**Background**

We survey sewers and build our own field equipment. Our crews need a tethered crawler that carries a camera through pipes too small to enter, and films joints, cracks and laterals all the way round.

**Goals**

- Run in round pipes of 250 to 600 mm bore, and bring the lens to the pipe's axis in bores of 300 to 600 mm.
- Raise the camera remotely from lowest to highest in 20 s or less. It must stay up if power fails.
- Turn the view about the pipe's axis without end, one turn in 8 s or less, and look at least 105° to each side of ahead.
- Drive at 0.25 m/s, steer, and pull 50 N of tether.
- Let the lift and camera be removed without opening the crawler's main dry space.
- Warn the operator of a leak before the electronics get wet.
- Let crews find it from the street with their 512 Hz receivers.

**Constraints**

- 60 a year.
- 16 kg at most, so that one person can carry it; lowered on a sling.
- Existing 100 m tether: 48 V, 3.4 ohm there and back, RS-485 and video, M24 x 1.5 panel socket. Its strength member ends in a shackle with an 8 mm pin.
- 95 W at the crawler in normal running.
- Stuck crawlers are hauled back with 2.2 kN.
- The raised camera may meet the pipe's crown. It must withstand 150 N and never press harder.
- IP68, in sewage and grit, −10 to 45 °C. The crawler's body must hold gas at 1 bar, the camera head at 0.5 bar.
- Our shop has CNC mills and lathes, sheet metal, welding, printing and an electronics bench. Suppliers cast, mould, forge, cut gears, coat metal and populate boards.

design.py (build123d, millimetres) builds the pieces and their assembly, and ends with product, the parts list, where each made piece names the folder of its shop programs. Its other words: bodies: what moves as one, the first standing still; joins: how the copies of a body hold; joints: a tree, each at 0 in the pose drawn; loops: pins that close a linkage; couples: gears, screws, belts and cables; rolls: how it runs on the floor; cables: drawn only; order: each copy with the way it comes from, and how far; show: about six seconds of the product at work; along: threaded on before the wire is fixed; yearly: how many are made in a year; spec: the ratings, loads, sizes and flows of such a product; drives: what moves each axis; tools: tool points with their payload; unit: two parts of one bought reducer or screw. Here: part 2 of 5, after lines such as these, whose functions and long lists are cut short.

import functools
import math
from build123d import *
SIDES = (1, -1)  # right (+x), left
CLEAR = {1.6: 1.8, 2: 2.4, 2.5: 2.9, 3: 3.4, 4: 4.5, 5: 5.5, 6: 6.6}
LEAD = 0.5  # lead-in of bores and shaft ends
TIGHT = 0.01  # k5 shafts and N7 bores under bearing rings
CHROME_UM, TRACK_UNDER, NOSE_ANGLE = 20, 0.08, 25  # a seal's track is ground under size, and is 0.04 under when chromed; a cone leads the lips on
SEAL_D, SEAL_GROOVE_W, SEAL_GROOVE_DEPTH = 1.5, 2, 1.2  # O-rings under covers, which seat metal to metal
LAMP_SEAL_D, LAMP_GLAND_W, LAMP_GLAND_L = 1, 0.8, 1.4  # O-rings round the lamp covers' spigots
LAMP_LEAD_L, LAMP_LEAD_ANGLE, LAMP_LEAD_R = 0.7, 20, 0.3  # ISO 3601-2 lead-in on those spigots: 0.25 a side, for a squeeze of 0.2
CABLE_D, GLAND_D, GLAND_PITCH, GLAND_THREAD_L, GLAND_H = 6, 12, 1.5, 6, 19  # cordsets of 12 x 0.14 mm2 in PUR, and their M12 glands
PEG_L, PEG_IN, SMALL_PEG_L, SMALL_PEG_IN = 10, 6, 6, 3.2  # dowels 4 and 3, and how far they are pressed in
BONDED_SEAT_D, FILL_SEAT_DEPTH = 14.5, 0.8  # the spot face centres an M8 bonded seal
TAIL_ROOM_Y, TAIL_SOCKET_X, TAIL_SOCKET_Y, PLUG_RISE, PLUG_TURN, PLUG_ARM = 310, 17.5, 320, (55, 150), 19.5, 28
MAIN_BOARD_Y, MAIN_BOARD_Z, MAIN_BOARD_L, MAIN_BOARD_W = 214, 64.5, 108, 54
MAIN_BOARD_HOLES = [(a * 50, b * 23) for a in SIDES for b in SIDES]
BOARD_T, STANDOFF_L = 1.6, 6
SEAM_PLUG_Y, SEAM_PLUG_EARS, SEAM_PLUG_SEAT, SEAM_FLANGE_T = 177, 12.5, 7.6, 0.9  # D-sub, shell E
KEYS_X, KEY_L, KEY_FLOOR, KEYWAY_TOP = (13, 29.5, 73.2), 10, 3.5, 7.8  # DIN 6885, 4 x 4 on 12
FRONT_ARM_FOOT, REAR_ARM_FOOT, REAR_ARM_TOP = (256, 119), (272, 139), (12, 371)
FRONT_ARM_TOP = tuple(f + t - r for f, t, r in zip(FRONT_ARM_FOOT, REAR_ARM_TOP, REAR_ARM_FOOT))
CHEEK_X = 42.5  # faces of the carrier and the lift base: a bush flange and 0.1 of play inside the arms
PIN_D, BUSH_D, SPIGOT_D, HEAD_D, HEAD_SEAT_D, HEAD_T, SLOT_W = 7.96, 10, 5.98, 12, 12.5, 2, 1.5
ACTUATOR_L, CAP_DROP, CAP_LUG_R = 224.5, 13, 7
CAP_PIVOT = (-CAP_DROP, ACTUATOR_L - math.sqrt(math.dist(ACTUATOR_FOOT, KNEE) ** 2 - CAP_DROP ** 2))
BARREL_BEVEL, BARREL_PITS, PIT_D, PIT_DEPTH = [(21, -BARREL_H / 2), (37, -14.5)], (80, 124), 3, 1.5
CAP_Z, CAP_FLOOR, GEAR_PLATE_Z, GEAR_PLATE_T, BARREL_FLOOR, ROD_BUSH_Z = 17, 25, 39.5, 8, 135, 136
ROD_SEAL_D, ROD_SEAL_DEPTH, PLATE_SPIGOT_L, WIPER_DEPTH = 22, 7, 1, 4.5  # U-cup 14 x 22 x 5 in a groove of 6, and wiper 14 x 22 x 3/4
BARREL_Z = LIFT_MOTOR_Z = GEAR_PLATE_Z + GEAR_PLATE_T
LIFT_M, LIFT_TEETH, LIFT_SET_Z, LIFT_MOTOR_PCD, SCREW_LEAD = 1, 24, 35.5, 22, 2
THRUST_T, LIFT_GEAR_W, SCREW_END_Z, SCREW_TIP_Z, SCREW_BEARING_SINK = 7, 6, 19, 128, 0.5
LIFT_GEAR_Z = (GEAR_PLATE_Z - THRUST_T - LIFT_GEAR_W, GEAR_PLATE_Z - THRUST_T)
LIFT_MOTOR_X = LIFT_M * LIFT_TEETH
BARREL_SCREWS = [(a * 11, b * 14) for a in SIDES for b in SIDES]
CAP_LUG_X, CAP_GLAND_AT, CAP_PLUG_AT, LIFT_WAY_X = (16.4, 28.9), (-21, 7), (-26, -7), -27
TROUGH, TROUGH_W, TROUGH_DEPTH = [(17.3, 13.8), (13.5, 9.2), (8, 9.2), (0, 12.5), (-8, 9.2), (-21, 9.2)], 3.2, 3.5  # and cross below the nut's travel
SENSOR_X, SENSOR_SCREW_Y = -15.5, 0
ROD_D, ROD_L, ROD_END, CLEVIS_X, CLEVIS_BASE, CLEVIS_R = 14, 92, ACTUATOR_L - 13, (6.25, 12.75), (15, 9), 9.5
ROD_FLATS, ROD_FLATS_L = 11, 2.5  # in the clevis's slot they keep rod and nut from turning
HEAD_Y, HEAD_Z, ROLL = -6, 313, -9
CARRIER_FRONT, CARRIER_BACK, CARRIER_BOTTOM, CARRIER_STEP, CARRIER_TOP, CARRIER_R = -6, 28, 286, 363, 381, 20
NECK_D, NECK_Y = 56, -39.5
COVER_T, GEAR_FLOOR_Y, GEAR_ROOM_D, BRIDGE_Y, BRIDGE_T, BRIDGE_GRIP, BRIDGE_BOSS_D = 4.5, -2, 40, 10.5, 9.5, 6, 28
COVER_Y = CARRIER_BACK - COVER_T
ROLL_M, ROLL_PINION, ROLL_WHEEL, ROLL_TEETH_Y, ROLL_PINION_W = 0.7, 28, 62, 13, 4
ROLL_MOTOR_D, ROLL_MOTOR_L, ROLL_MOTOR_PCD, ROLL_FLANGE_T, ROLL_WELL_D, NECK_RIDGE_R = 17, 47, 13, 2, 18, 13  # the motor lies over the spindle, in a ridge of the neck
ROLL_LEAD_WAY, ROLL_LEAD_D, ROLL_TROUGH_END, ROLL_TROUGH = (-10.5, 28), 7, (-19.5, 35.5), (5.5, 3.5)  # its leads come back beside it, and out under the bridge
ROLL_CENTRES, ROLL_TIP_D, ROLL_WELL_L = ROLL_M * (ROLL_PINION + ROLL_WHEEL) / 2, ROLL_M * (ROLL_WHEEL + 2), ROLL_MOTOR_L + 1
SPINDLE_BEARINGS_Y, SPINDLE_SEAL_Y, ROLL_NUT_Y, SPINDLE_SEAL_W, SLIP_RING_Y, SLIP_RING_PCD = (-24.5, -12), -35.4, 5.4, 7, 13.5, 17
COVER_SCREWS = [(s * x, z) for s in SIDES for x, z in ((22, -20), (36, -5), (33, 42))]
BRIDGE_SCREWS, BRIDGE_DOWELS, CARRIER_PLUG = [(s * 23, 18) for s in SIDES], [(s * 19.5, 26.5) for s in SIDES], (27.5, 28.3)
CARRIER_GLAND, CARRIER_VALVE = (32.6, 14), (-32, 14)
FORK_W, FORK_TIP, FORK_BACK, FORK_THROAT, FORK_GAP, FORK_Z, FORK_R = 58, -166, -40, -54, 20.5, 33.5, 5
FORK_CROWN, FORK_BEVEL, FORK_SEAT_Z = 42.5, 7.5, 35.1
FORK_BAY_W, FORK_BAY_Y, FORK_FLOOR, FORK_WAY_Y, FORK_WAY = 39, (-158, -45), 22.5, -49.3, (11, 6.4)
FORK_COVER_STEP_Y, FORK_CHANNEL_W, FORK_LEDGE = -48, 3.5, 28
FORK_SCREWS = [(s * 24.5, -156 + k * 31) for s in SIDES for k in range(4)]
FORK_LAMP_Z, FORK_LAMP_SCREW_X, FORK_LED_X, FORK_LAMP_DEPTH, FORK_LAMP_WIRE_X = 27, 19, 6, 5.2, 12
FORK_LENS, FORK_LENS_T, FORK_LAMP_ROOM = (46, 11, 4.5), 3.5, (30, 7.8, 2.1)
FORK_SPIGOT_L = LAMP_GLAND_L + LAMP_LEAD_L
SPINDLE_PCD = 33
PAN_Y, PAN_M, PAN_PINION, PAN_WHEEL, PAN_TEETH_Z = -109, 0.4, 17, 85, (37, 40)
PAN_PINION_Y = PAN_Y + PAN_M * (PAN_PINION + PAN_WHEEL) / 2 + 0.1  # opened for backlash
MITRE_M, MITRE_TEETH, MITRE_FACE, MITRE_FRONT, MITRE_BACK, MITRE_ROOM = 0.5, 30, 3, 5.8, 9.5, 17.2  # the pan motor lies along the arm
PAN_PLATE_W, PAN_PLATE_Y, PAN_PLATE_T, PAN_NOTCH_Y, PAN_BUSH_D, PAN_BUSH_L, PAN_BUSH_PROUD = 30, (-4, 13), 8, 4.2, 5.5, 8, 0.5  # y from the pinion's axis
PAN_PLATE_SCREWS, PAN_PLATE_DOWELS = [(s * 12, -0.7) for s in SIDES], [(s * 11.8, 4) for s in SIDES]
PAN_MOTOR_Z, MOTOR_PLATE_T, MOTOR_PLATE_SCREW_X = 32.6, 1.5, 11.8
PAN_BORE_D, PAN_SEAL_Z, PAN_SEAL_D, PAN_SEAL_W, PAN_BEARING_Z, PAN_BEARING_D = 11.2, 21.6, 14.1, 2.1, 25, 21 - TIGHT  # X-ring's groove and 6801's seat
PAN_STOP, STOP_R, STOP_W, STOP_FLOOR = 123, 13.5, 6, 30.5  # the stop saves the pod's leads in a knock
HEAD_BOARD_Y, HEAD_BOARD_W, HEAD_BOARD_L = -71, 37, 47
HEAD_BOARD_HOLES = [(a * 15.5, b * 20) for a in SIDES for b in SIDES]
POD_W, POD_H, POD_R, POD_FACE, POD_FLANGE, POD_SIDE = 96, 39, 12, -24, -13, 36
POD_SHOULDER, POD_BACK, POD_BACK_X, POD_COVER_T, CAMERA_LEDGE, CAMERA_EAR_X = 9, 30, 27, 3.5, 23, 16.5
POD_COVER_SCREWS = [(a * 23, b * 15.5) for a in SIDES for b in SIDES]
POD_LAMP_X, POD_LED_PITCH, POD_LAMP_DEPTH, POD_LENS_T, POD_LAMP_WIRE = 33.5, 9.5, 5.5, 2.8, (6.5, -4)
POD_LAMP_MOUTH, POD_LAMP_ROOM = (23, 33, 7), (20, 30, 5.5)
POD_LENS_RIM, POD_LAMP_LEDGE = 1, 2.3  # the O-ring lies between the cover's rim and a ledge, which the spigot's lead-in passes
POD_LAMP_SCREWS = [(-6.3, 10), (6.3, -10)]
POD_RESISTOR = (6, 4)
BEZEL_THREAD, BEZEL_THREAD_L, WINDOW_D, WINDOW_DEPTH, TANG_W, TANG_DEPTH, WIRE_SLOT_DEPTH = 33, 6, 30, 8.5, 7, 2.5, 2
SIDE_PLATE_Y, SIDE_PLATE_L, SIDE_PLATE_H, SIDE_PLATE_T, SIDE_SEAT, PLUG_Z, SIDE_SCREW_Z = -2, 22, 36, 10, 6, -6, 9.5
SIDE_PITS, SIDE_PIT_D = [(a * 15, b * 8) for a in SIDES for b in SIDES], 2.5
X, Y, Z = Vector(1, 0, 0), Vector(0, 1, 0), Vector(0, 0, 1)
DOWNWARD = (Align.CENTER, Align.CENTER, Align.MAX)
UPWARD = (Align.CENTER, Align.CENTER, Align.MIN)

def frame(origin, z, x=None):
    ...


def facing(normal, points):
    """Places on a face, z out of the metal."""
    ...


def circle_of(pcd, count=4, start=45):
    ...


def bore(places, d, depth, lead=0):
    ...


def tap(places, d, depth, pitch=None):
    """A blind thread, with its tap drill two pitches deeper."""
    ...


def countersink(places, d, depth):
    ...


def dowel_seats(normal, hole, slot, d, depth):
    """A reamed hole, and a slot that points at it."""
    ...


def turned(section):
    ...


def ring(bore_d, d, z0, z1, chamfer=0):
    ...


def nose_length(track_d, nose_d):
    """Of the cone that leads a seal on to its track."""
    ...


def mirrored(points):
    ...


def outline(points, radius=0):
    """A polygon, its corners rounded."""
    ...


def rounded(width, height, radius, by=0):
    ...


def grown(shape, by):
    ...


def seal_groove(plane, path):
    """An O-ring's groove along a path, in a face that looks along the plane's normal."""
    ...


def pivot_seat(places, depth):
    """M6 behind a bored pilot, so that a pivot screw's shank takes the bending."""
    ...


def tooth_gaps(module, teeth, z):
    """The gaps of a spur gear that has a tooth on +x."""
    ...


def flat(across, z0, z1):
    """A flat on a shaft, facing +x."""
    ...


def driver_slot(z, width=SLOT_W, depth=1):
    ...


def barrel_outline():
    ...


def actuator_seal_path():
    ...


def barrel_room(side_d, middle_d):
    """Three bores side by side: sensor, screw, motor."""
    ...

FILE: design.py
def make_gear_plate():
    with BuildPart() as plate:
        extrude(Plane.XY.offset(GEAR_PLATE_Z) * barrel_outline(), GEAR_PLATE_T)
        back = lambda points: facing(-Z, [(x, y, GEAR_PLATE_Z) for x, y in points])
        bore(back([(0, 0)]), 12, GEAR_PLATE_T)
        bore(back([(0, 0)]), 16 - TIGHT, 5 + SCREW_BEARING_SINK, lead=0.3)  # 688, sunk under the rear thrust bearing
        bore(back([(LIFT_MOTOR_X, 0)]), 12, GEAR_PLATE_T)
        bore(facing(Z, [(LIFT_MOTOR_X, 0, LIFT_MOTOR_Z)]), 16.1, 2.5, lead=0.3)
        motor = back([(LIFT_MOTOR_X + x, y) for x, y in circle_of(LIFT_MOTOR_PCD, start=0)])
        bore(motor, CLEAR[3], GEAR_PLATE_T)
        bore(motor, 6, 4)
        sensor = back([(SENSOR_X, SENSOR_SCREW_Y)])
        bore(sensor, CLEAR[3], GEAR_PLATE_T)
        bore(sensor, 6, 4)
        bore(back([(LIFT_WAY_X, 0)]), 12, GEAR_PLATE_T)
        with BuildSketch(Plane.XY.offset(BARREL_Z)):
            for a, b in zip(TROUGH, TROUGH[1:]):
                SlotCenterPoint((Vector(a) + Vector(b)) / 2, b, TROUGH_W)
        extrude(amount=-TROUGH_DEPTH, mode=Mode.SUBTRACT)
        bore(back(BARREL_SCREWS), CLEAR[4], GEAR_PLATE_T)
        for face in (-Plane.XY.offset(GEAR_PLATE_Z), Plane.XY.offset(BARREL_Z)):
            seal_groove(face, actuator_seal_path())
    return plate.part


def make_actuator_cap():
    with BuildPart() as cap:
        extrude(Plane.XY.offset(CAP_Z) * barrel_outline(), GEAR_PLATE_Z - CAP_Z)
        for s in SIDES:
            with BuildSketch(Plane.YZ.offset(s * CAP_LUG_X[0])):
                with Locations(CAP_PIVOT):
                    Circle(CAP_LUG_R)
                    Rectangle(2 * CAP_LUG_R, CAP_Z - CAP_PIVOT[1], align=(Align.CENTER, Align.MIN))
            extrude(amount=s * (CAP_LUG_X[1] - CAP_LUG_X[0]))
            pivot_seat(facing(X * s, [(s * CAP_LUG_X[1], *CAP_PIVOT)]), CAP_LUG_X[1] - CAP_LUG_X[0])
        extrude(Plane.XY.offset(CAP_FLOOR) * barrel_room(28, 28), GEAR_PLATE_Z - CAP_FLOOR, mode=Mode.SUBTRACT)
        bore(facing(Z, [(0, 0, CAP_FLOOR)]), 18, CAP_FLOOR - SCREW_END_Z + 0.5)  # for the lead screw's lock nut
        bore(facing(-Z, [(*CAP_GLAND_AT, CAP_Z)]), GLAND_D, CAP_FLOOR - CAP_Z)
        bore(facing(-Z, [(x, y, CAP_Z) for x, y in BARREL_SCREWS]), CLEAR[4], GEAR_PLATE_Z - CAP_Z)
    return cap.part


LIFT_TIP_D, SCREW_D_BORE = LIFT_M * (LIFT_TEETH + 2), (6.04, 2.52)  # diameter, and from the axis to the flat
LIFT_GEAR_SECTION = [(6, LIFT_GEAR_Z[0], 0.3), (LIFT_TIP_D, LIFT_GEAR_Z[0]), (LIFT_TIP_D, LIFT_GEAR_Z[1]), (16, LIFT_GEAR_Z[1]), (16, GEAR_PLATE_Z - 1, 0.3), (6, GEAR_PLATE_Z - 1, 0.3)]


def make_lift_gear():
    with BuildPart() as gear:
        revolve(turned(LIFT_GEAR_SECTION))
        extrude(tooth_gaps(LIFT_M, LIFT_TEETH, LIFT_GEAR_Z[0]), LIFT_GEAR_W, dir=Z, mode=Mode.SUBTRACT)
        bore(facing(X, [(8, 0, LIFT_SET_Z)]), 3, 8)  # M3
    return gear.part


def make_screw_gear():
    """Keyed by the lead screw's flat. The lock nut draws it against the rear thrust bearing, which takes the rod's pull."""
    return pinion(LIFT_M, LIFT_TEETH, LIFT_GEAR_W, SCREW_D_BORE)


ROD_THREAD_L, ROD_TRACK_D, ROD_NOSE_D = 13.3, ROD_D - TRACK_UNDER, 12
ROD_TRACK = [(ROD_TRACK_D, 8), (ROD_TRACK_D, ROD_L - nose_length(ROD_TRACK_D, ROD_NOSE_D)), (ROD_NOSE_D, ROD_L)]
ROD_SECTION = [(10.5, 0), (ROD_D, 0, 0.6), (ROD_D, 6), (12.6, 6), (12.6, 8), *ROD_TRACK, (0, ROD_L), (0, 64), (10.5, 64)]


def make_push_rod():
    with BuildPart() as rod:
        revolve(turned(ROD_SECTION))
        tap(facing(Z, [(0, 0, ROD_L)]), 5, ROD_THREAD_L)
        with Locations(*[(s * (ROD_FLATS / 2 - 0.01 + 2), 0, ROD_L) for s in SIDES]):
            Box(4, ROD_D, ROD_FLATS_L, align=DOWNWARD, mode=Mode.SUBTRACT)
    return rod.part


def make_clevis():
    """The knee pin lies on x."""
    with BuildPart() as clevis:
        with BuildSketch(Plane.YZ):
            Circle(CLEVIS_R)
            Rectangle(2 * CLEVIS_R, CLEVIS_BASE[0], align=(Align.CENTER, Align.MAX))
        extrude(amount=CLEVIS_X[1], both=True)
        with Locations((0, 0, -CLEVIS_BASE[1])):
            Box(2 * CLEVIS_X[0], 30, 30, align=UPWARD, mode=Mode.SUBTRACT)
        for s in SIDES:
            bore(facing(X * s, [(s * CLEVIS_X[1], 0, 0)]), BUSH_D, CLEVIS_X[1], lead=0.3)
        with Locations((0, 0, ROD_END - ACTUATOR_L)):
            Box(ROD_FLATS + 0.04, 2 * CLEVIS_R, CLEVIS_BASE[0], align=DOWNWARD, mode=Mode.SUBTRACT)
        countersink(facing(Z, [(0, 0, -CLEVIS_BASE[1])]), 5, 6)
    return clevis.part


# ---------------------------------------------------------------- carrier (z from the rotation axis)

def carrier_outline(top):
    with BuildSketch(mode=Mode.PRIVATE) as front:
        with Locations((0, CARRIER_BOTTOM - HEAD_Z)):
            Rectangle(2 * CHEEK_X, top - CARRIER_BOTTOM, align=(Align.CENTER, Align.MIN))
        fillet(front.vertices().group_by(Axis.Y)[0], CARRIER_R)
    return front.sketch


def carrier_room():
    with BuildSketch(mode=Mode.PRIVATE) as room:
        add(outline(mirrored([(38.8, 4), (38.8, 21.2), (14, 46)]), 5.5))
        Circle(ROLL_TIP_D / 2 + 0.8)
    return room.sketch


def across_y(y):
    """The plane at y on which sketches lie in x and z; it faces the front."""
    return Plane.XZ.offset(-y)


def make_carrier():
    step = CARRIER_STEP - HEAD_Z
    with BuildPart() as carrier:
        extrude(across_y(COVER_Y) * carrier_outline(CARRIER_STEP + 0.5), COVER_Y - CARRIER_FRONT)
        with BuildSketch(Plane.YZ) as crest:
            with Locations((CARRIER_BACK, step + 0.5)):
                Rectangle(30, CARRIER_TOP - CARRIER_STEP - 0.5, align=(Align.MAX, Align.MIN))
            fillet(crest.vertices().group_by(Axis.Y)[-1], 10)
        extrude(amount=CHEEK_X, both=True)
        with BuildSketch(across_y(CARRIER_FRONT)):
            Circle(NECK_D / 2)
            lean = math.degrees(math.asin((NECK_D / 2 - NECK_RIDGE_R) / ROLL_CENTRES))
            foot, shoulder = X.rotate(Axis.Z, lean) * NECK_D / 2, X.rotate(Axis.Z, lean) * NECK_RIDGE_R + Y * ROLL_CENTRES
            add(outline(mirrored([(foot.X, foot.Y), (shoulder.X, shoulder.Y)])))  # the ridge
            with Locations((0, ROLL_CENTRES)):
                Circle(NECK_RIDGE_R)
            add(carrier_outline(CARRIER_STEP), mode=Mode.INTERSECT)
        extrude(amount=CARRIER_FRONT - NECK_Y)
        extrude(across_y(COVER_Y) * carrier_room(), COVER_Y - BRIDGE_Y, mode=Mode.SUBTRACT)
        ledge = lambda x, z: facing(Y, [(x, BRIDGE_Y, z)])
        bore(ledge(0, 0), GEAR_ROOM_D, BRIDGE_Y - GEAR_FLOOR_Y)
        bore(ledge(0, ROLL_CENTRES), ROLL_WELL_D, ROLL_WELL_L)
        bore(ledge(*ROLL_LEAD_WAY), ROLL_LEAD_D, ROLL_WELL_L)
        with BuildSketch(across_y(BRIDGE_Y)):
            SlotCenterPoint((Vector(ROLL_LEAD_WAY) + Vector(ROLL_TROUGH_END)) / 2, ROLL_TROUGH_END, ROLL_TROUGH[0])
        extrude(amount=ROLL_TROUGH[1], mode=Mode.SUBTRACT)
        mouth = lambda y: facing(-Y, [(0, y, 0)])
        bore(mouth(NECK_Y), SPINDLE_FLANGE_D + 1, SPINDLE_SEAL_Y - 0.1 - NECK_Y)
        bore(mouth(SPINDLE_SEAL_Y - 0.1), 35, SPINDLE_SEAL_W + 0.1, lead=LEAD)  # seal 24 x 35
        bore(mouth(SPINDLE_SEAL_Y + SPINDLE_SEAL_W), 32, SPINDLE_BEARINGS_Y[1] + 7 - SPINDLE_SEAL_Y - SPINDLE_SEAL_W, lead=0.3)  # two 6804
        bore(mouth(SPINDLE_BEARINGS_Y[0] - 1.3), 33.7, 1.3)  # DIN 472, behind an edge of 2.6
        bore(mouth(NECK_Y), 29, GEAR_FLOOR_Y - NECK_Y)
        tap(facing(Y, [(x, COVER_Y, z) for x, z in COVER_SCREWS]), 3, 6.5)
        tap(facing(Y, [(x, BRIDGE_Y, z) for x, z in BRIDGE_SCREWS]), 3, 6.8)
        bore(facing(Y, [(x, BRIDGE_Y, z) for x, z in BRIDGE_DOWELS]), 3, SMALL_PEG_IN + 0.5)
        for s in SIDES:
            pivot_seat(facing(X * s, [(s * CHEEK_X, y - HEAD_Y, z - HEAD_Z) for y, z in (FRONT_ARM_TOP, REAR_ARM_TOP)]), 13.5)
    return carrier.part


def make_carrier_cover():
    with BuildPart() as cover:
        extrude(across_y(CARRIER_BACK) * carrier_outline(CARRIER_STEP), COVER_T)
        countersink(facing(Y, [(x, CARRIER_BACK, z) for x, z in COVER_SCREWS]), 3, COVER_T)
        for (x, z), d in ((CARRIER_GLAND, GLAND_D), (CARRIER_VALVE, 8)):  # M12 x 1.5, M8 x 1
            bore(facing(Y, [(x, CARRIER_BACK, z)]), d, COVER_T)
        seal_groove(across_y(COVER_Y), carrier_seal_path())
    return cover.part


def carrier_seal_path():
    return outline(mirrored([(10.4, -25.1), (40.4, 4.9), (40.4, 22.3), (14.8, 47.9)]), 7)


def make_bridge():
    back = BRIDGE_Y + BRIDGE_T
    with BuildPart() as bridge:  # carries the rotation motor and the slip ring
        with BuildSketch(across_y(back)):
            add(outline(mirrored([(8, -16), (28, 14), (28, 23), (12, 40)]), 3.2))
        extrude(amount=BRIDGE_T)
        with BuildSketch(across_y(BRIDGE_Y)):  # the wheel's rim runs in it
            Circle(ROLL_TIP_D / 2 + 0.8)
            Circle(BRIDGE_BOSS_D / 2, mode=Mode.SUBTRACT)
        extrude(amount=BRIDGE_Y - ROLL_TEETH_Y - ROLL_PINION_W - 0.5, mode=Mode.SUBTRACT)
        with BuildSketch(across_y(back)):  # room for the pinion, open at the top
            SlotCenterPoint((0, ROLL_CENTRES + 5), (0, ROLL_CENTRES), ROLL_M * (ROLL_PINION + 4))
        extrude(amount=BRIDGE_T - ROLL_FLANGE_T, mode=Mode.SUBTRACT)
        rear = lambda points, y=back: facing(Y, [(x, y, z) for x, z in points])
        bore(rear([(0, 0)]), 23, back - SLIP_RING_Y)
        bore(rear([(0, 0)]), 12.6, BRIDGE_T)
        bore(rear([(0, ROLL_CENTRES)]), 7, BRIDGE_T)
        countersink(rear([(s * ROLL_MOTOR_PCD / 2, ROLL_CENTRES) for s in SIDES], BRIDGE_Y + ROLL_FLANGE_T), 2, ROLL_FLANGE_T)
        bore(rear([(s * SLIP_RING_PCD / 2, 0) for s in SIDES]), 2, BRIDGE_T)  # M2
        bore(rear(BRIDGE_SCREWS), CLEAR[3], BRIDGE_T)
        bore(rear(BRIDGE_SCREWS), 6, BRIDGE_T - BRIDGE_GRIP)
        dowel_seats(-Y, *[(x, BRIDGE_Y, z) for x, z in BRIDGE_DOWELS], 3, SMALL_PEG_L - SMALL_PEG_IN + 0.5)
    return bridge.part


ROLL_WHEEL_Y, SPINDLE_SEAT_D, SPINDLE_BORE, ROTOR_SEAT = SPINDLE_BEARINGS_Y[1] + 7.1, 19.99, 9, (10, -15)  # it slides into its bearings; the rotor's plug passes its bore
SPINDLE_FLANGE_D, SPINDLE_TRACK_D, SPINDLE_NOSE_D, SPINDLE_NOSE_Y = 41, 24 - TRACK_UNDER, 21.5, SPINDLE_BEARINGS_Y[0] - 1.2
SPINDLE_TRACK = [(SPINDLE_TRACK_D, FORK_BACK + 4), (SPINDLE_TRACK_D, SPINDLE_NOSE_Y - nose_length(SPINDLE_TRACK_D, SPINDLE_NOSE_D)), (SPINDLE_NOSE_D, SPINDLE_NOSE_Y)]
SPINDLE_SECTION = [(SPINDLE_BORE, -45), (17.97, -45, LEAD), (17.97, -43.6), (15.6, -43.6), (15.6, -41.6), (17.97, -41.6), (17.97, FORK_BACK), (SPINDLE_FLANGE_D, FORK_BACK),
                   (SPINDLE_FLANGE_D, FORK_BACK + 4, LEAD), *SPINDLE_TRACK, (SPINDLE_NOSE_D, SPINDLE_BEARINGS_Y[0]), (SPINDLE_SEAT_D, SPINDLE_BEARINGS_Y[0]),
                   (SPINDLE_SEAT_D, ROLL_WHEEL_Y, 0.3), (16.97, ROLL_WHEEL_Y),
                   (16.97, 2.5), (15.6, 2.5), (15.6, 4.5), (17, 4.5), (17, 9.5, 0.6), (13.2, 9.5), (13.2, -10), (ROTOR_SEAT[0], -10), ROTOR_SEAT, (SPINDLE_BORE, ROTOR_SEAT[1])]  # M17 x 1 at its end


def make_spindle():
    with BuildPart() as spindle:
        revolve(turned(SPINDLE_SECTION))
        countersink(facing(Z, [(x, y, FORK_BACK + 4) for x, y in circle_of(SPINDLE_PCD)]), 3, 4)
    return spindle.part


BEARING_SPACER_SECTION = ring(28.5, 31.9, SPINDLE_BEARINGS_Y[0] + 7, SPINDLE_BEARINGS_Y[1], 0.3)


def make_bearing_spacer():
    with BuildPart() as spacer:
        revolve(turned(BEARING_SPACER_SECTION))
    return spacer.part


ROLL_WHEEL_SECTION = [(17, ROLL_WHEEL_Y, 0.3), (23, ROLL_WHEEL_Y), (23, -1), (34, -1, LEAD), (34, ROLL_TEETH_Y), (ROLL_TIP_D, ROLL_TEETH_Y), (ROLL_TIP_D, ROLL_TEETH_Y + ROLL_PINION_W),
                      (30, ROLL_TEETH_Y + ROLL_PINION_W, LEAD), (30, 4), (17, 4)]  # a cup round its clutch


def make_rotation_wheel():
    with BuildPart() as wheel:
        revolve(turned(ROLL_WHEEL_SECTION))
        extrude(tooth_gaps(ROLL_M, ROLL_WHEEL, ROLL_TEETH_Y), ROLL_PINION_W, dir=Z, mode=Mode.SUBTRACT)
    return wheel.part


MOTOR_D_BORE = (3.06, 1.03)  # bonded on a 3 mm shaft


def pinion_section(module, teeth, width):
    return ring(2, module * (teeth + 2), 0, width)


def pinion(module, teeth, width, d_bore=MOTOR_D_BORE):
    """Keyed by its shaft's flat."""
    with BuildPart() as gear:
        revolve(turned(pinion_section(module, teeth, width)))
        extrude(tooth_gaps(module, teeth, 0), width, dir=Z, mode=Mode.SUBTRACT)
        extrude(d_section(*d_bore), width, mode=Mode.SUBTRACT)
    return gear.part


def d_section(d, across):
    with BuildSketch(mode=Mode.PRIVATE) as section:
        Circle(d / 2)
        with Locations((across, 0)):
            Rectangle(d, d, align=(Align.MIN, Align.CENTER), mode=Mode.SUBTRACT)
    return section.sketch


def make_rotation_pinion():
    return pinion(ROLL_M, ROLL_PINION, ROLL_PINION_W)


CLUTCH_NUT_SECTION = [(17, 0), (24, 0, 0.3), (24, 4, 0.3), (17, 4)]  # M17 x 1


def make_clutch_nut():
    with BuildPart() as nut:
        revolve(turned(CLUTCH_NUT_SECTION))
        driver_slot(4, 3, 1.5)
    return nut.part


# ---------------------------------------------------------------- fork

def fork_outline():
    with BuildSketch(mode=Mode.PRIVATE) as plan:
        with Locations((0, (FORK_TIP + FORK_BACK) / 2)):
            RectangleRounded(FORK_W, FORK_BACK - FORK_TIP, FORK_R)
    return plan.sketch


def fork_bay(y0=FORK_BAY_Y[0], y1=FORK_BAY_Y[1], width=FORK_BAY_W):
    with BuildSketch(mode=Mode.PRIVATE) as bay:
        with Locations((0, (y0 + y1) / 2)):
            RectangleRounded(width, y1 - y0, 3.2)
    return bay.sketch


def fork_seal_path():
    return grown(fork_bay(), 1.8)


def stop_recess():
    """What the drive trunnion's lug sweeps."""
    a = math.radians(180 - PAN_STOP)
    apex = STOP_W / 2 / math.sin(a)
    with BuildSketch(mode=Mode.PRIVATE) as recess:
        Circle(STOP_R + 1.5)
        add(outline([(0, apex), *[(s * 30 * math.sin(a), apex + 30 * math.cos(a)) for s in SIDES]]), mode=Mode.SUBTRACT)
        fillet(recess.vertices().group_by(Axis.Y)[-1], 1.6)
        Circle(PAN_BEARING_D / 2 + 1)
        Rectangle(8, PAN_PINION_Y - PAN_Y, align=(Align.CENTER, Align.MIN))  # open towards the pinion, where a thin wall would stand
    return Pos(0, PAN_Y) * recess.sketch


def make_fork():
    with BuildPart() as fork:
        extrude(fork_outline(), FORK_Z, both=True)
        with BuildSketch(Plane.YZ):
            with Locations((FORK_THROAT, 0)):
                RectangleRounded(200, 2 * FORK_GAP, 6.2, align=(Align.MAX, Align.CENTER))
        extrude(amount=FORK_W, both=True, mode=Mode.SUBTRACT)
        for s in SIDES:
            face = lambda points, z=FORK_Z: facing(Z * s, [(x, y, s * z) for x, y in points])
            pocket = lambda sketch, floor: extrude(Plane.XY.offset(s * floor) * sketch, s * (FORK_Z - floor), mode=Mode.SUBTRACT)
            pocket(fork_bay(y1=PAN_Y - STOP_R - 4), FORK_FLOOR)
            seal_groove(Plane((0, 0, s * FORK_Z), X * s, Z * s), fork_seal_path())
            with BuildSketch(Plane.XY.offset(s * FORK_LEDGE)):  # wire channel
                with Locations(((FORK_BAY_W - FORK_CHANNEL_W) / 2, PAN_Y)):
                    SlotOverall(50, FORK_CHANNEL_W, rotation=90)
            extrude(amount=s * (FORK_Z - FORK_LEDGE), mode=Mode.SUBTRACT)
            if s > 0:
                pocket(fork_bay(y0=PAN_PINION_Y + PAN_PLATE_Y[0] - 0.5), FORK_LEDGE)
                pocket(fork_bay(y0=PAN_PINION_Y - 3.2, width=MITRE_ROOM), FORK_FLOOR)
                bore(face([(0, PAN_PINION_Y)]), MITRE_ROOM, FORK_Z - FORK_FLOOR)
                pocket(stop_recess(), STOP_FLOOR)
                tap(face([(x, PAN_PINION_Y + y) for x, y in PAN_PLATE_SCREWS], FORK_LEDGE), 2.5, 4.8)
                bore(face([(x, PAN_PINION_Y + y) for x, y in PAN_PLATE_DOWELS], FORK_LEDGE), 3, SMALL_PEG_IN + 0.5)
            else:
                pocket(fork_bay(y0=PAN_Y + 13), FORK_LEDGE)
                pocket(fork_bay(y0=PAN_Y + 13, width=24), FORK_FLOOR)
                tap(face([(x, HEAD_BOARD_Y + y) for x, y in HEAD_BOARD_HOLES], FORK_LEDGE), 2, 4.8)
            mouth = STOP_FLOOR if s > 0 else FORK_Z
            bore(face([(0, PAN_Y)], mouth), PAN_BEARING_D, mouth - PAN_BEARING_Z, lead=LEAD)
            bore(face([(0, PAN_Y)], PAN_BEARING_Z), 16, 0.5)  # clear of the inner ring
            bore(face([(0, PAN_Y)], PAN_SEAL_Z + PAN_SEAL_W), PAN_SEAL_D, PAN_SEAL_W)
            bore(face([(0, PAN_Y)]), PAN_BORE_D, FORK_Z - FORK_GAP)
            tap(face(FORK_SCREWS), 2.5, 7)
            for by, depth in ((0, FORK_LAMP_DEPTH), (LAMP_GLAND_W - 0.1, LAMP_GLAND_L)):
                extrude(across_y(FORK_TIP) * Pos(0, s * FORK_LAMP_Z) * rounded(*FORK_LAMP_ROOM, by), -depth, mode=Mode.SUBTRACT)
            tip = lambda x: facing(-Y, [(a * x, FORK_TIP, s * FORK_LAMP_Z) for a in SIDES])
            bore(tip(FORK_LAMP_WIRE_X), 3, FORK_BAY_Y[0] - FORK_TIP)
            tap(tip(FORK_LAMP_SCREW_X), 2.5, 5.7)
        bore(facing(Y, [(0, FORK_BACK, 0)]), 18, 5.2, lead=LEAD)
        bore(facing(Y, [(0, FORK_BACK, 0)]), 10, FORK_BACK - FORK_WAY_Y)
        with BuildSketch():  # the plugs of slip ring, pan motor and lamps pass it
            with Locations((0, FORK_WAY_Y)):
                SlotOverall(*FORK_WAY)
        extrude(amount=FORK_Z, both=True, mode=Mode.SUBTRACT)
        tap(facing(Y, [(x, FORK_BACK, z) for x, z in circle_of(SPINDLE_PCD)]), 3, 8.8)
    return fork.part


def make_fork_cover():
    with BuildPart() as cover:
        with Locations((0, (FORK_TIP + FORK_BACK) / 2, FORK_Z)):
            Box(FORK_W, FORK_BACK - FORK_TIP, FORK_CROWN - FORK_Z, align=UPWARD)
        chamfer(cover.edges().group_by(Axis.Z)[-1], FORK_BEVEL)
        extrude(fork_outline(), FORK_CROWN, mode=Mode.INTERSECT)
        extrude(fork_bay(y1=FORK_COVER_STEP_Y), FORK_CROWN - 1.5, mode=Mode.SUBTRACT)
        extrude(fork_bay(), FORK_Z + 4, mode=Mode.SUBTRACT)  # shallow under the rear bevel
        heads = facing(Z, [(x, y, FORK_CROWN) for x, y in FORK_SCREWS])
        bore(heads, CLEAR[2.5], FORK_CROWN - FORK_Z)
        bore(heads, 5, FORK_CROWN - FORK_SEAT_Z)
    return cover.part


def lamp_spigot(section, length):
    """Down from z = 0. Its tapered and rounded end goes into the O-ring, which has a film of silicone grease."""
    with BuildPart(mode=Mode.PRIVATE) as spigot:
        extrude(section, -length)
        end = spigot.faces().sort_by(Axis.Z)[0]
        chamfer(end.edges(), LAMP_LEAD_L * math.tan(math.radians(LAMP_LEAD_ANGLE)), LAMP_LEAD_L, reference=end)
        fillet(spigot.edges().filter_by(Plane.XY).filter_by_position(Axis.Z, -length - 0.1, LAMP_LEAD_L - length + 0.1), LAMP_LEAD_R)
    return spigot.part


def make_fork_lamp_cover():
    with BuildPart() as cover:
        extrude(rounded(*FORK_LENS), FORK_LENS_T)
        add(lamp_spigot(rounded(*FORK_LAMP_ROOM, -0.1), FORK_SPIGOT_L))
        bore(facing(Z, [(s * FORK_LAMP_SCREW_X, 0, FORK_LENS_T) for s in SIDES]), CLEAR[2.5], FORK_LENS_T)
    return cover.part


def make_pan_plate():
    """It holds the pinion's bush and the motor square to each other. x and y from the pinion's axis."""
    front, back = PAN_PLATE_Y
    with BuildPart() as plate:
        with BuildSketch(Plane.XY.offset(FORK_LEDGE)):
            with Locations((0, (front + back) / 2)):
                RectangleRounded(PAN_PLATE_W, back - front, 0.5)
            with Locations((0, PAN_NOTCH_Y)):
                RectangleRounded(MITRE_ROOM, MITRE_ROOM, 2.1, align=(Align.CENTER, Align.MIN), mode=Mode.SUBTRACT)
        extrude(amount=PAN_PLATE_T)
        top = lambda points: facing(Z, [(x, y, FORK_LEDGE + PAN_PLATE_T) for x, y in points])
        bore(top([(0, 0)]), PAN_BUSH_D, PAN_PLATE_T, lead=0.3)
        bore(top(PAN_PLATE_SCREWS), CLEAR[2.5], PAN_PLATE_T)
        dowel_seats(-Z, *[(x, y, FORK_LEDGE) for x, y in PAN_PLATE_DOWELS], 3, SMALL_PEG_L - SMALL_PEG_IN + 0.5)
        tap(facing(Y, [(s * MOTOR_PLATE_SCREW_X, back, PAN_MOTOR_Z) for s in SIDES]), 2, 4.5)
    return plate.part

def make_pan_motor_plate():
    """In the motor's frame."""
    top = lambda points: facing(Z, [(x, y, MOTOR_PLATE_T) for x, y in points])
    with BuildPart() as plate:
        with BuildSketch():
            RectangleRounded(PAN_PLATE_W, PAN_PLATE_T, 1)
        extrude(amount=MOTOR_PLATE_T)
        bore(top([(0, 0)]), GEAR_MOTOR_MICRO_BOSS + 0.2, MOTOR_PLATE_T)
        bore(top(PAN_MOTOR_HOLES), CLEAR[1.6], MOTOR_PLATE_T)
        bore(top(circle_of(2 * MOTOR_PLATE_SCREW_X, 2, 0)), CLEAR[2], MOTOR_PLATE_T)
    return plate.part


TRUNNION_TRACK_D, TRUNNION_NOSE_D, TRUNNION_SEAT_D, TRUNNION_STEP_Z, TRUNNION_COLLAR_D = 11 - TRACK_UNDER, 9.4, 11.99, PAN_BEARING_Z - 0.3, 14.5


def trunnion_track(nose_z):
    """It passes through its bearing with 1 mm to spare."""
    return [(TRUNNION_NOSE_D, nose_z), (TRUNNION_TRACK_D, nose_z + nose_length(TRUNNION_TRACK_D, TRUNNION_NOSE_D)), (TRUNNION_TRACK_D, TRUNNION_STEP_Z)]


PAN_WHEEL_Z, PAN_SPRING_Z, PAN_CLAMP_Z, PAN_FLANGE_D, TANG_TOP = 34, 35.5, 36.3, 20, POD_H / 2 + 0.2
PAN_THREAD_Z, PAN_PITCH, TRUNNION_SCREW_Z = (37.2, 40.3), 0.75, 37.1  # M10 x 0.75
DRIVE_TRUNNION_SECTION = [(CLEAR[3], POD_H / 2 - TANG_DEPTH), (TRUNNION_NOSE_D, POD_H / 2 - TANG_DEPTH, 0.3), *trunnion_track(TANG_TOP), (TRUNNION_SEAT_D, TRUNNION_STEP_Z + LEAD),
                          (TRUNNION_SEAT_D, PAN_BEARING_Z + 5), (TRUNNION_COLLAR_D, PAN_BEARING_Z + 5), (TRUNNION_COLLAR_D, PAN_BEARING_Z + 6), (2 * STOP_R, PAN_BEARING_Z + 6),
                          (2 * STOP_R, PAN_WHEEL_Z), (9.97, PAN_WHEEL_Z), (9.97, PAN_THREAD_Z[0] - 1.2), (8.9, PAN_THREAD_Z[0] - 1.2), (8.9, PAN_THREAD_Z[0]), (9.97, PAN_THREAD_Z[0]),
                          (9.97, PAN_THREAD_Z[1], LEAD), (6, PAN_THREAD_Z[1]), (6, TRUNNION_SCREW_Z), (CLEAR[3], TRUNNION_SCREW_Z)]


def make_drive_trunnion():
    with BuildPart() as trunnion:
        revolve(turned(DRIVE_TRUNNION_SECTION))
        with BuildSketch() as lug:  # the flange is left with a stop lug
            Circle(PAN_FLANGE_D / 2)
            Rectangle(STOP_W, STOP_R + 1, align=(Align.CENTER, Align.MAX))
            fillet([v for v in lug.vertices() if abs(abs(v.X) - STOP_W / 2) < 0.01 and v.Y > -STOP_R], 2.1)
        extrude(amount=PAN_THREAD_Z[1], mode=Mode.INTERSECT)
        for s in SIDES:
            with Locations((0, s * (TANG_W / 2 - 0.02), TANG_TOP)):
                Box(12, 4, 5, align=(Align.CENTER, Align.MIN if s > 0 else Align.MAX, Align.MAX), mode=Mode.SUBTRACT)
    return trunnion.part


PAN_MAGNET_Z, PAN_MAGNET_T = 31.5, 5
WIRE_TRUNNION_SECTION = [(4.5, 13), (8, 13, 0.6), (8, POD_H / 2 - 1.6), (6.7, POD_H / 2 - 1.6), (6.7, POD_H / 2), *trunnion_track(POD_H / 2), (TRUNNION_SEAT_D, TRUNNION_STEP_Z + LEAD),
                         (TRUNNION_SEAT_D, PAN_BEARING_Z + 5.2), (TRUNNION_COLLAR_D, PAN_BEARING_Z + 5.2), (TRUNNION_COLLAR_D, PAN_MAGNET_Z), (9.9, PAN_MAGNET_Z),
                         (9.9, PAN_MAGNET_Z + PAN_MAGNET_T, 0.3), (4.5, PAN_MAGNET_Z + PAN_MAGNET_T, LEAD)]  # M8 x 1; 0.2 of end play


def make_wire_trunnion():
    with BuildPart() as trunnion:
        revolve(turned(WIRE_TRUNNION_SECTION))
        driver_slot(PAN_MAGNET_Z + PAN_MAGNET_T, 2, 2)
    return trunnion.part


PAN_WHEEL_SECTION = [(10, PAN_WHEEL_Z + 0.3), (15, PAN_WHEEL_Z + 0.3), (15, PAN_WHEEL_Z), (24, PAN_WHEEL_Z, 0.3), (24, PAN_TEETH_Z[0]), *[(PAN_M * (PAN_WHEEL + 2), z) for z in PAN_TEETH_Z],
                     (21, PAN_TEETH_Z[1]), (21, PAN_SPRING_Z), (10, PAN_SPRING_Z)]  # it rubs on the flange's rim only


def make_pan_wheel():
    with BuildPart() as wheel:
        revolve(turned(PAN_WHEEL_SECTION))
        extrude(tooth_gaps(PAN_M, PAN_WHEEL, PAN_TEETH_Z[0]), PAN_TEETH_Z[1] - PAN_TEETH_Z[0], dir=Z, mode=Mode.SUBTRACT)
    return wheel.part


PAN_NUT_T = PAN_THREAD_Z[1] - PAN_CLAMP_Z
PAN_NUT_SECTION = ring(10, 19, 0, PAN_NUT_T, 0.3)


def make_pan_clutch_nut():
    """It bears on the disc spring alone: it is turned until the pod slips at 0.47 N m, and locked."""
    with BuildPart() as nut:
        revolve(turned(PAN_NUT_SECTION))
        bore(facing(Z, [(x, y, PAN_NUT_T) for x, y in circle_of(14, 2, 0)]), 2, 2.5)  # for a pin spanner
    return nut.part


PINION_END_Z, PINION_STEP_Z, PINION_TEETH_Z = PAN_MOTOR_Z - MITRE_BACK, PAN_MOTOR_Z - MITRE_FRONT, (FORK_LEDGE + PAN_PLATE_T + PAN_BUSH_PROUD, PAN_TEETH_Z[1] + 0.3)
PAN_PINION_SECTION = [(0, PINION_END_Z), (3, PINION_END_Z, 0.3), (3, PINION_STEP_Z), (3.98, PINION_STEP_Z), (3.98, PINION_TEETH_Z[0]),
                      *[(PAN_M * (PAN_PINION + 2), z) for z in PINION_TEETH_Z], (0, PINION_TEETH_Z[1])]


def make_pan_pinion():
    """In one with its shaft. The mitre gear sits on its flat, and its thrust holds the pinion down on the bush."""
    with BuildPart() as gear:
        revolve(turned(PAN_PINION_SECTION))
        extrude(tooth_gaps(PAN_M, PAN_PINION, PINION_TEETH_Z[0]), PINION_TEETH_Z[1] - PINION_TEETH_Z[0], dir=Z, mode=Mode.SUBTRACT)
        flat(1, PINION_END_Z, PINION_STEP_Z)
    return gear.part


# ---------------------------------------------------------------- pod

def pod_room(width=41, height=25):
    with BuildSketch(mode=Mode.PRIVATE) as room:
        RectangleRounded(width, height, 4.2)
    return room.sketch


def pod_back():
    with BuildSketch(mode=Mode.PRIVATE) as back:
        RectangleRounded(2 * POD_BACK_X, POD_H, 2)
    return back.sketch


def make_pod():
    with BuildPart() as pod:
        with BuildSketch(across_y(POD_FLANGE)):
            RectangleRounded(POD_W, POD_H, POD_R)
        extrude(amount=POD_FLANGE - POD_FACE)
        extrude(outline(mirrored([(POD_SIDE, POD_FLANGE), (POD_SIDE, POD_SHOULDER), (POD_BACK_X, POD_BACK)])), POD_H / 2, both=True)
        extrude(across_y(POD_BACK) * pod_room(), POD_BACK - CAMERA_LEDGE, mode=Mode.SUBTRACT)
        extrude(across_y(POD_BACK) * pod_room(26), POD_BACK - POD_FLANGE, mode=Mode.SUBTRACT)
        eye = facing(-Y, [(0, POD_FACE, 0)])
        bore(eye, BEZEL_THREAD, BEZEL_THREAD_L)  # M33 x 1
        bore(eye, BEZEL_THREAD - 1, WINDOW_DEPTH - 0.5)
        bore(eye, WINDOW_D + 0.2, WINDOW_DEPTH)
        bore(eye, WINDOW_D - 1, WINDOW_DEPTH + 1.2)
        bore(eye, 24, POD_FLANGE - POD_FACE)
        for s in SIDES:
            for pocket, depth in ((POD_LAMP_MOUTH, POD_LAMP_LEDGE), ((*POD_LAMP_MOUTH, 0.1 - LAMP_GLAND_W), POD_LENS_T + 0.2), (POD_LAMP_ROOM, POD_LAMP_DEPTH)):
                extrude(across_y(POD_FACE) * Pos(s * POD_LAMP_X, 0) * rounded(*pocket), -depth, mode=Mode.SUBTRACT)
            floor = POD_FACE + POD_LAMP_DEPTH
            tap(facing(-Y, [(s * POD_LAMP_X + x, floor, z) for x, z in POD_LAMP_SCREWS]), 2, 3.2)
            with BuildSketch(across_y(floor)):  # room for the lamp's leads
                with Locations((s * (POD_LAMP_X - POD_LAMP_WIRE[0]), -1.5)):
                    SlotOverall(10.5, 5, rotation=90)
            extrude(amount=-WIRE_SLOT_DEPTH, mode=Mode.SUBTRACT)
            bore(facing(-Y, [(s * (POD_LAMP_X - POD_LAMP_WIRE[0]), floor, POD_LAMP_WIRE[1])]), 4, SIDE_PLATE_Y - floor)
            plug = facing(X * s, [(s * POD_SIDE, SIDE_PLATE_Y, PLUG_Z)])
            bore(plug, 8, 8.5)  # M8 x 1
            bore(plug, 7, POD_SIDE - 12)
            tap(facing(X * s, [(s * POD_SIDE, SIDE_PLATE_Y, SIDE_SCREW_Z)]), 4, 7.2)
        with BuildSketch(Plane.XY.offset(POD_H / 2)):  # the drive trunnion's slot
            RectangleRounded(14, TANG_W, 2.1)
        extrude(amount=-TANG_DEPTH, mode=Mode.SUBTRACT)
        bore(facing(Z, [(0, 0, POD_H / 2)]), 3, 10)  # M3
        bore(facing(Z, [(0, 0, POD_H / 2 - TANG_DEPTH)]), 6.2, 0.8)  # O-ring 4 x 1 under the tang
        bore(facing(-Z, [(0, 0, -POD_H / 2)]), 8, 10)  # M8 x 1
        tap(facing(Y, [(s * CAMERA_EAR_X, CAMERA_LEDGE, 0) for s in SIDES]), 2.5, 5.3)
        tap(facing(Y, [(x, POD_BACK, z) for x, z in POD_COVER_SCREWS]), 2.5, 5.3)
    return pod.part


def make_pod_cover():
    with BuildPart() as cover:
        extrude(pod_back(), POD_COVER_T)
        bore(facing(Z, [(x, y, POD_COVER_T) for x, y in POD_COVER_SCREWS]), CLEAR[2.5], POD_COVER_T)
        seal_groove(-Plane.XY, pod_seal_path())
    return cover.part


def pod_seal_path():
    return grown(pod_room(), 1.9)


def make_pod_lamp_cover():
    """Its face lies at z = 0. Its screws clamp the lamp board through two posts."""
    with BuildPart() as cover:
        extrude(rounded(*POD_LAMP_MOUTH, -0.1), -POD_LENS_RIM)
        add(lamp_spigot(rounded(*POD_LAMP_MOUTH, -LAMP_GLAND_W), POD_LENS_T))
        extrude(Pos(*POD_RESISTOR, -POD_LENS_T) * rounded(6.4, 10, 3.1), 0.6, mode=Mode.SUBTRACT)  # over the LEDs' resistor
        with Locations(*POD_LAMP_SCREWS):
            Cylinder(2.1, POD_LAMP_DEPTH - BOARD_T, align=DOWNWARD)
        bore(facing(Z, [(x, y, 0) for x, y in POD_LAMP_SCREWS]), 2.2, POD_LAMP_DEPTH)
    return cover.part


def make_side_plate():
    """x is up."""
    with BuildPart() as plate:
        with BuildSketch():
            RectangleRounded(SIDE_PLATE_H, SIDE_PLATE_L - 0.2, 1.5)
        extrude(amount=SIDE_PLATE_T)
        for x, through, head, seat in ((PLUG_Z, 8.5, BONDED_SEAT_D, SIDE_SEAT - 1), (SIDE_SCREW_Z, CLEAR[4], 8.5, SIDE_SEAT)):
            bore(facing(Z, [(x, 0, SIDE_PLATE_T)]), through, SIDE_PLATE_T)
            bore(facing(Z, [(x, 0, SIDE_PLATE_T)]), head, SIDE_PLATE_T - seat)
        bore(facing(Z, [(x, y, SIDE_PLATE_T) for x, y in SIDE_PITS]), SIDE_PIT_D, PIT_DEPTH)
        bore(facing(-Z, [(PLUG_Z, 0, 0)]), 15.2, SEAL_GROOVE_DEPTH)  # O-ring 12 x 1.5
    return plate.part


SIDE_PLUG_SECTION = [(0, -13), (8, -13, 0.6), (8, -2), (6.5, -2), (6.5, 0), (13, 0), (13, 3.5, LEAD), (0, 3.5)]  # M8 x 1


def make_side_plug():
    with BuildPart() as plug:
        revolve(turned(SIDE_PLUG_SECTION))
        driver_slot(3.5)
    return plug.part


BEZEL_SECTION = [(27.5, 3 - WINDOW_DEPTH), (BEZEL_THREAD, 3 - WINDOW_DEPTH, LEAD), (BEZEL_THREAD, -1.5), (31.6, -1.5), (31.6, 0), (39, 0), (39, 2, 0.8), (27.5, 2, 0.3)]  # M33 x 1


def make_bezel():
    with BuildPart() as bezel:
        revolve(turned(BEZEL_SECTION))
        bore(facing(Z, [(x, y, 2) for x, y in circle_of(32, 2, 90 + ROLL)]), 2.2, 1.5)
    return bezel.part


# ---------------------------------------------------------------- boards

def board(length, width, radius, holes, d):
    with BuildPart() as laminate:
        with BuildSketch():
            RectangleRounded(length, width, radius)
            if holes:
                with Locations(*holes):
                    Circle(d / 2, mode=Mode.SUBTRACT)
        extrude(amount=BOARD_T)
    return laminate.part


MAIN_BOARD = (MAIN_BOARD_L, MAIN_BOARD_W, 3, MAIN_BOARD_HOLES, 3.2)
HEAD_BOARD = (HEAD_BOARD_W, HEAD_BOARD_L, 3, HEAD_BOARD_HOLES, 2.2)
POD_LAMP_BOARD = (19.4, 29.4, 5.2, POD_LAMP_SCREWS, 2.2)
FORK_LAMP_BOARD = (29.4, 7.4, 2, [], 0)


def make_main_board():
    return board(*MAIN_BOARD)


def make_head_board():
    return board(*HEAD_BOARD)


def make_pod_lamp_board():
    return board(*POD_LAMP_BOARD)


def make_fork_lamp_board():
    return board(*FORK_LAMP_BOARD)


# ---------------------------------------------------------------- bought parts

@functools.cache
def revolved(*section):
    with BuildPart() as part:
        revolve(turned(section))
    return part.part


def sleeve(bore_d, d, length):
    return revolved(*ring(bore_d, d, 0, length))


@functools.cache
def socket_screw(d, length, kind="cap"):
    head_d = {1.6: 3, 2: 3.8, 2.5: 4.5, 3: 5.5, 4: 7, 5: 8.5}[d]
    head = {"cap": [(d, 0), (head_d, 0), (head_d, d, 0.1 * d), (0, d)],
            "button": [(d, 0), (1.9 * d, 0), (1.9 * d, 0.12 * d), (1.1 * d, 0.55 * d), (0, 0.55 * d)],
            "countersunk": [(d, -0.62 * d), (2.24 * d, 0), (0, 0)], "set": [(d, 0), (0, 0)]}[kind]
    with BuildPart() as screw:
        revolve(turned([(0, -length), (d, -length, 0.12 * d), *head]))
        with BuildSketch(Plane.XY.offset(head[-1][1])):
            RegularPolygon({"cap": 0.4, "set": 0.25}.get(kind, 0.32) * d, 6, major_radius=False)
        extrude(amount=-0.4 * d, mode=Mode.SUBTRACT)
    return screw.part


@functools.cache
def slotted_screw(d, length):
    with BuildPart() as screw:  # ISO 1580
        revolve(turned([(0, -length), (d, -length, 0.12 * d), (d, 0), (2 * d, 0), (2 * d, 0.6 * d, 0.2 * d), (0, 0.6 * d)]))
        driver_slot(0.6 * d, 0.28 * d, 0.28 * d)
    return screw.part


def hexagon(flats, z0, z1):
    with BuildSketch(Plane.XY.offset(z0), mode=Mode.PRIVATE) as section:
        RegularPolygon(flats / 2, 6, major_radius=False)
    extrude(section.sketch, z1 - z0)


def make_wheel_bolt():
    with BuildPart() as bolt:
        revolve(turned([(0, -16), (5, -16, 0.6), (5, 0), (0, 0)]))
        hexagon(8, 0, 3.5)
    return bolt.part


def standoff(length):
    with BuildPart() as post:
        revolve(turned([(0, -6), (3, -6, 0.3), (3, 0), (0, 0)]))
        hexagon(5.5, 0, length)
        bore(facing(Z, [(0, 0, length)]), 3, STANDOFF_THREAD_L)
    return post.part


STANDOFF_THREAD_L = 5.2


def make_lock_nut():
    with BuildPart() as nut:
        hexagon(10, 0, 5.2)
        Cylinder(4.8, 7, align=UPWARD)
        bore(facing(Z, [(0, 0, 7)]), 6, 7)
    return nut.part


def make_slot_nut():
    """Its shoulders lie on z = 0, its nose towards +z; the slot runs along x."""
    with BuildPart() as nut:
        Box(9, 9, 3, align=DOWNWARD)
        Box(9, 4.7, 3.5, align=UPWARD)
        bore(facing(Z, [(0, 0, 3.5)]), 4, 6.5)
    return nut.part


def make_fill_valve():
    with BuildPart() as valve:
        revolve(turned([(0, -4), (8, -4, 0.5), (8, 0), (7.7, 0), (7.7, 9), (10, 9), (10, 21, 1), (0, 21)]))
        hexagon(11, 0, 4)
        bore(facing(-Z, [(0, 0, -4)]), 3, 6)
    return valve.part


def make_cable_socket():
    with BuildPart() as socket:
        revolve(turned([(0, -9), (16, -9, 0.6), (16, 0), (0, 0)]))
        hexagon(17, 0, 4)
        revolve(turned(ring(8.4, 12, -5, 4)), mode=Mode.SUBTRACT)
        bore(facing(Z, [(0, 0, 4)]), 12, 2)
    return socket.part


def make_cable_plug():
    """Screwed home in its socket; the cable leaves along x."""
    with BuildPart() as plug:
        revolve(turned([(8.6, -4.5), (12, -4.5, 0.5), (12, 4.5), (14.5, 4.5), (14.5, 12.5), (12, 12.5), (12, PLUG_TURN + 6, 2), (0, PLUG_TURN + 6), (0, 2.5), (8.6, 2.5)]))
        with Locations(frame((0, 0, PLUG_TURN), X)):
            Cone(5.5, CABLE_D / 2 + 1, PLUG_ARM, align=UPWARD)
    return plug.part


def seam_connector(pins):
    """D-sub, shell E; the back of its flange lies on z = 0."""
    shell, face = outline(mirrored([(7.4, -3.9), (8.8, 3.9)]), 2.5), Plane.XY.offset(SEAM_FLANGE_T)
    with BuildPart() as connector:
        extrude(rounded(30.8, 12.5, 2.5), SEAM_FLANGE_T)
        extrude(rounded(19, 10.6, 3), -10)
        extrude(face * (grown(shell, 0.6) - grown(shell, 0.2) if pins else shell), 5.9, dir=Z)
        bore(facing(Z, [(s * SEAM_PLUG_EARS, 0, SEAM_FLANGE_T) for s in SIDES]), CLEAR[3], SEAM_FLANGE_T)
    return connector.part


def in_line_connector(length, width, height):
    with BuildPart() as pair:
        extrude(rounded(length, width, 0.5), height)
    return pair.part


def make_rotor_sleeve():
    """The gas fill passes its slit, from the carrier to the fork."""
    with BuildPart() as slit:
        revolve(turned(ring(5.6, ROTOR_SEAT[0] + 0.5, 0, 5)))
        Box(ROTOR_SEAT[0], 1, 5, align=(Align.MIN, Align.CENTER, Align.MIN), mode=Mode.SUBTRACT)
    return slit.part


def make_gland():
    with BuildPart() as gland:
        revolve(turned([(0, -GLAND_THREAD_L), (GLAND_D, -GLAND_THREAD_L, 0.6), (GLAND_D, 0), (11.6, 0), (11.6, 14), (13.6, 14), (13, 17), (9.5, GLAND_H), (0, GLAND_H)]))
        hexagon(14, 0, 4.6)
        hexagon(14, 7.5, 14)
        bore(facing(Z, [(0, 0, GLAND_H)]), CABLE_D, GLAND_H + GLAND_THREAD_L)
    return gland.part


def make_tether_socket():
    with BuildPart() as socket:
        revolve(turned([(0, -10), (24, -10), (24, 0), (26, 0), (26, 18, 1), (20, 18), (20, 6), (0, 6)]))
        hexagon(30, 0, 5)
        bore(facing(Z, [(x, y, 6) for x, y in circle_of(13, 8)]), 1.6, 4)
    return socket.part


def bearing(d, outer_d, width):
    """Inner and outer ring, without balls and cage"""
    split = d + 0.32 * (outer_d - d)
    return sleeve(d, split, width), sleeve(split + 0.5, outer_d, width)


def u_cup(d, outer_d, width, proud=0.5):
    """Open towards +z; before it is fitted, each lip stands proud of its face."""
    room = outer_d - d
    half = [(0.05 * room, 0), (0.05 * room, 0.4), (-2 * proud, 0.82), (0, 1), (0.2 * room, 1), (0.42 * room, 0.55)]
    return revolved(*[(outer_d - u, v * width) for u, v in half], *[(d + u, v * width) for u, v in reversed(half)])


def make_rod_wiper():
    """Its lip points along +z, at the dirt."""
    return revolved((16, 0), (ROD_SEAL_D, 0, 0.3), (ROD_SEAL_D, 3), (16.5, 3), (14.8, 4), (ROD_TRACK_D, 4), (ROD_TRACK_D, 3.4), (16, 1.5))


def x_ring(bore_d, cord):
    """Four lobes, before it is squeezed."""
    half = [(0.1, 0), (0.3, 0), (0.5, 0.12), (0.7, 0), (0.9, 0), (1, 0.1), (1, 0.3), (0.88, 0.5), (1, 0.7), (1, 0.9)]
    return revolved(*[(bore_d + 2 * u * cord, v * cord) for u, v in half + [(1 - u, 1 - v) for u, v in half]])


def twin_seal(d, outer_d, width):
    """Two lips, back to back."""
    half = [(0.72, 0), (0.72, 0.4), (0.35, 0.4), (0.35, 0.02), (0, 0.12), (0, 0.22)]
    lips = [*half, (0.15, 0.5), *[(u, 1 - v) for u, v in reversed(half)]]
    return revolved((outer_d, width), (outer_d, 0, 0.06 * width), *[(d + u * (outer_d - d), v * width) for u, v in lips])


def o_ring(bore_d, cord):
    with BuildPart() as seal:
        Torus((bore_d + cord) / 2, cord / 2)
    return seal.part


def circlip(bore_d, d, thick):
    with BuildPart() as clip:
        revolve(turned(ring(bore_d, d, 0, thick)))
        Box(d, d / 6, thick, align=(Align.MAX, Align.CENTER, Align.MIN), mode=Mode.SUBTRACT)
    return clip.part


def disc_spring(bore_d, d, thick, height):
    return revolved((bore_d, height - thick), (d, 0), (d, thick), (bore_d, height))


@functools.cache
def flanged_bush(d=8, flange=15, length=8, thick=1, lead=0.8):
    """The flange's underside seats at z = 0."""
    with BuildPart() as bush:
        with Locations((0, 0, thick - length)):
            Cylinder(d / 2 + 1, length, align=UPWARD)
        chamfer(bush.edges().filter_by(GeomType.CIRCLE).sort_by(Axis.Z)[0], lead, lead * math.tan(math.radians(30)), reference=bush.faces().filter_by(GeomType.CYLINDER)[0])
        Cylinder(flange / 2, thick, align=UPWARD)
        Cylinder(d / 2, 3 * length, mode=Mode.SUBTRACT)
        rims = bush.edges().filter_by(GeomType.CIRCLE).group_by(Axis.Z)[-1].sort_by(SortBy.RADIUS)
        chamfer(rims[0], 0.3 * thick)
        fillet(rims[-1], 0.2 * thick)
    return bush.part


def make_key():
    with BuildPart() as key:
        with BuildSketch(Plane.YZ.offset(KEY_FLOOR)):
            SlotOverall(KEY_L, 4, rotation=90)
        extrude(amount=4)
    return key.part


def make_wheel_key():
    with BuildPart() as key:
        with Locations((KEY_FLOOR, 0, 0)):
            Box(4, 4, KEY_L, align=(Align.MIN, Align.CENTER, Align.CENTER))
    return key.part


def laid_ring(path, d=SEAL_D):
    """An O-ring as it lies in its groove."""
    wire = path.wire()
    with BuildPart() as cord:
        with BuildSketch(Plane(wire @ 0, z_dir=wire % 0)):
            Circle(d / 2)
        sweep(path=wire)
    return cord.part


def motor_case(d, length, boss_d, boss_h, shaft_d, screws, thread, depth):
    """The shaft leaves the face at z = 0 towards +z."""
    with BuildPart() as case:
        revolve(turned([(0, -length), (d - 0.3, -length, 0.6), (d - 0.3, -0.36 * length), (d, -0.36 * length), (d, 0), (boss_d, 0), (boss_d, boss_h),
                        (shaft_d + 0.06, boss_h), (shaft_d + 0.06, -0.3 * length), (0, -0.3 * length)]))
        bore(facing(Z, [(x, y, 0) for x, y in screws]), thread, depth)
    return case.part


GEAR_MOTOR_MICRO_W = 12  # width
GEAR_MOTOR_MICRO_H = 10  # thickness over the flats
GEAR_MOTOR_MICRO_GEARS = 9  # gearbox length
GEAR_MOTOR_MICRO_CAN = 15  # motor length behind the gearbox
GEAR_MOTOR_MICRO_BACK = 27  # length behind the front, terminals or encoder included
GEAR_MOTOR_MICRO_SHAFT = 3  # shaft diameter
GEAR_MOTOR_MICRO_FLAT = 2.5  # shaft over its flat
GEAR_MOTOR_MICRO_SHAFT_L = 10  # shaft length from the front
GEAR_MOTOR_MICRO_BOSS = 4  # boss round the shaft, diameter
GEAR_MOTOR_MICRO_BOSS_H = 0.8  # boss height
GEAR_MOTOR_MICRO_APART = 9  # the two M1.6 threads, centre to centre
GEAR_MOTOR_MICRO_ENCODER = 0  # width of the encoder's board, 0 without
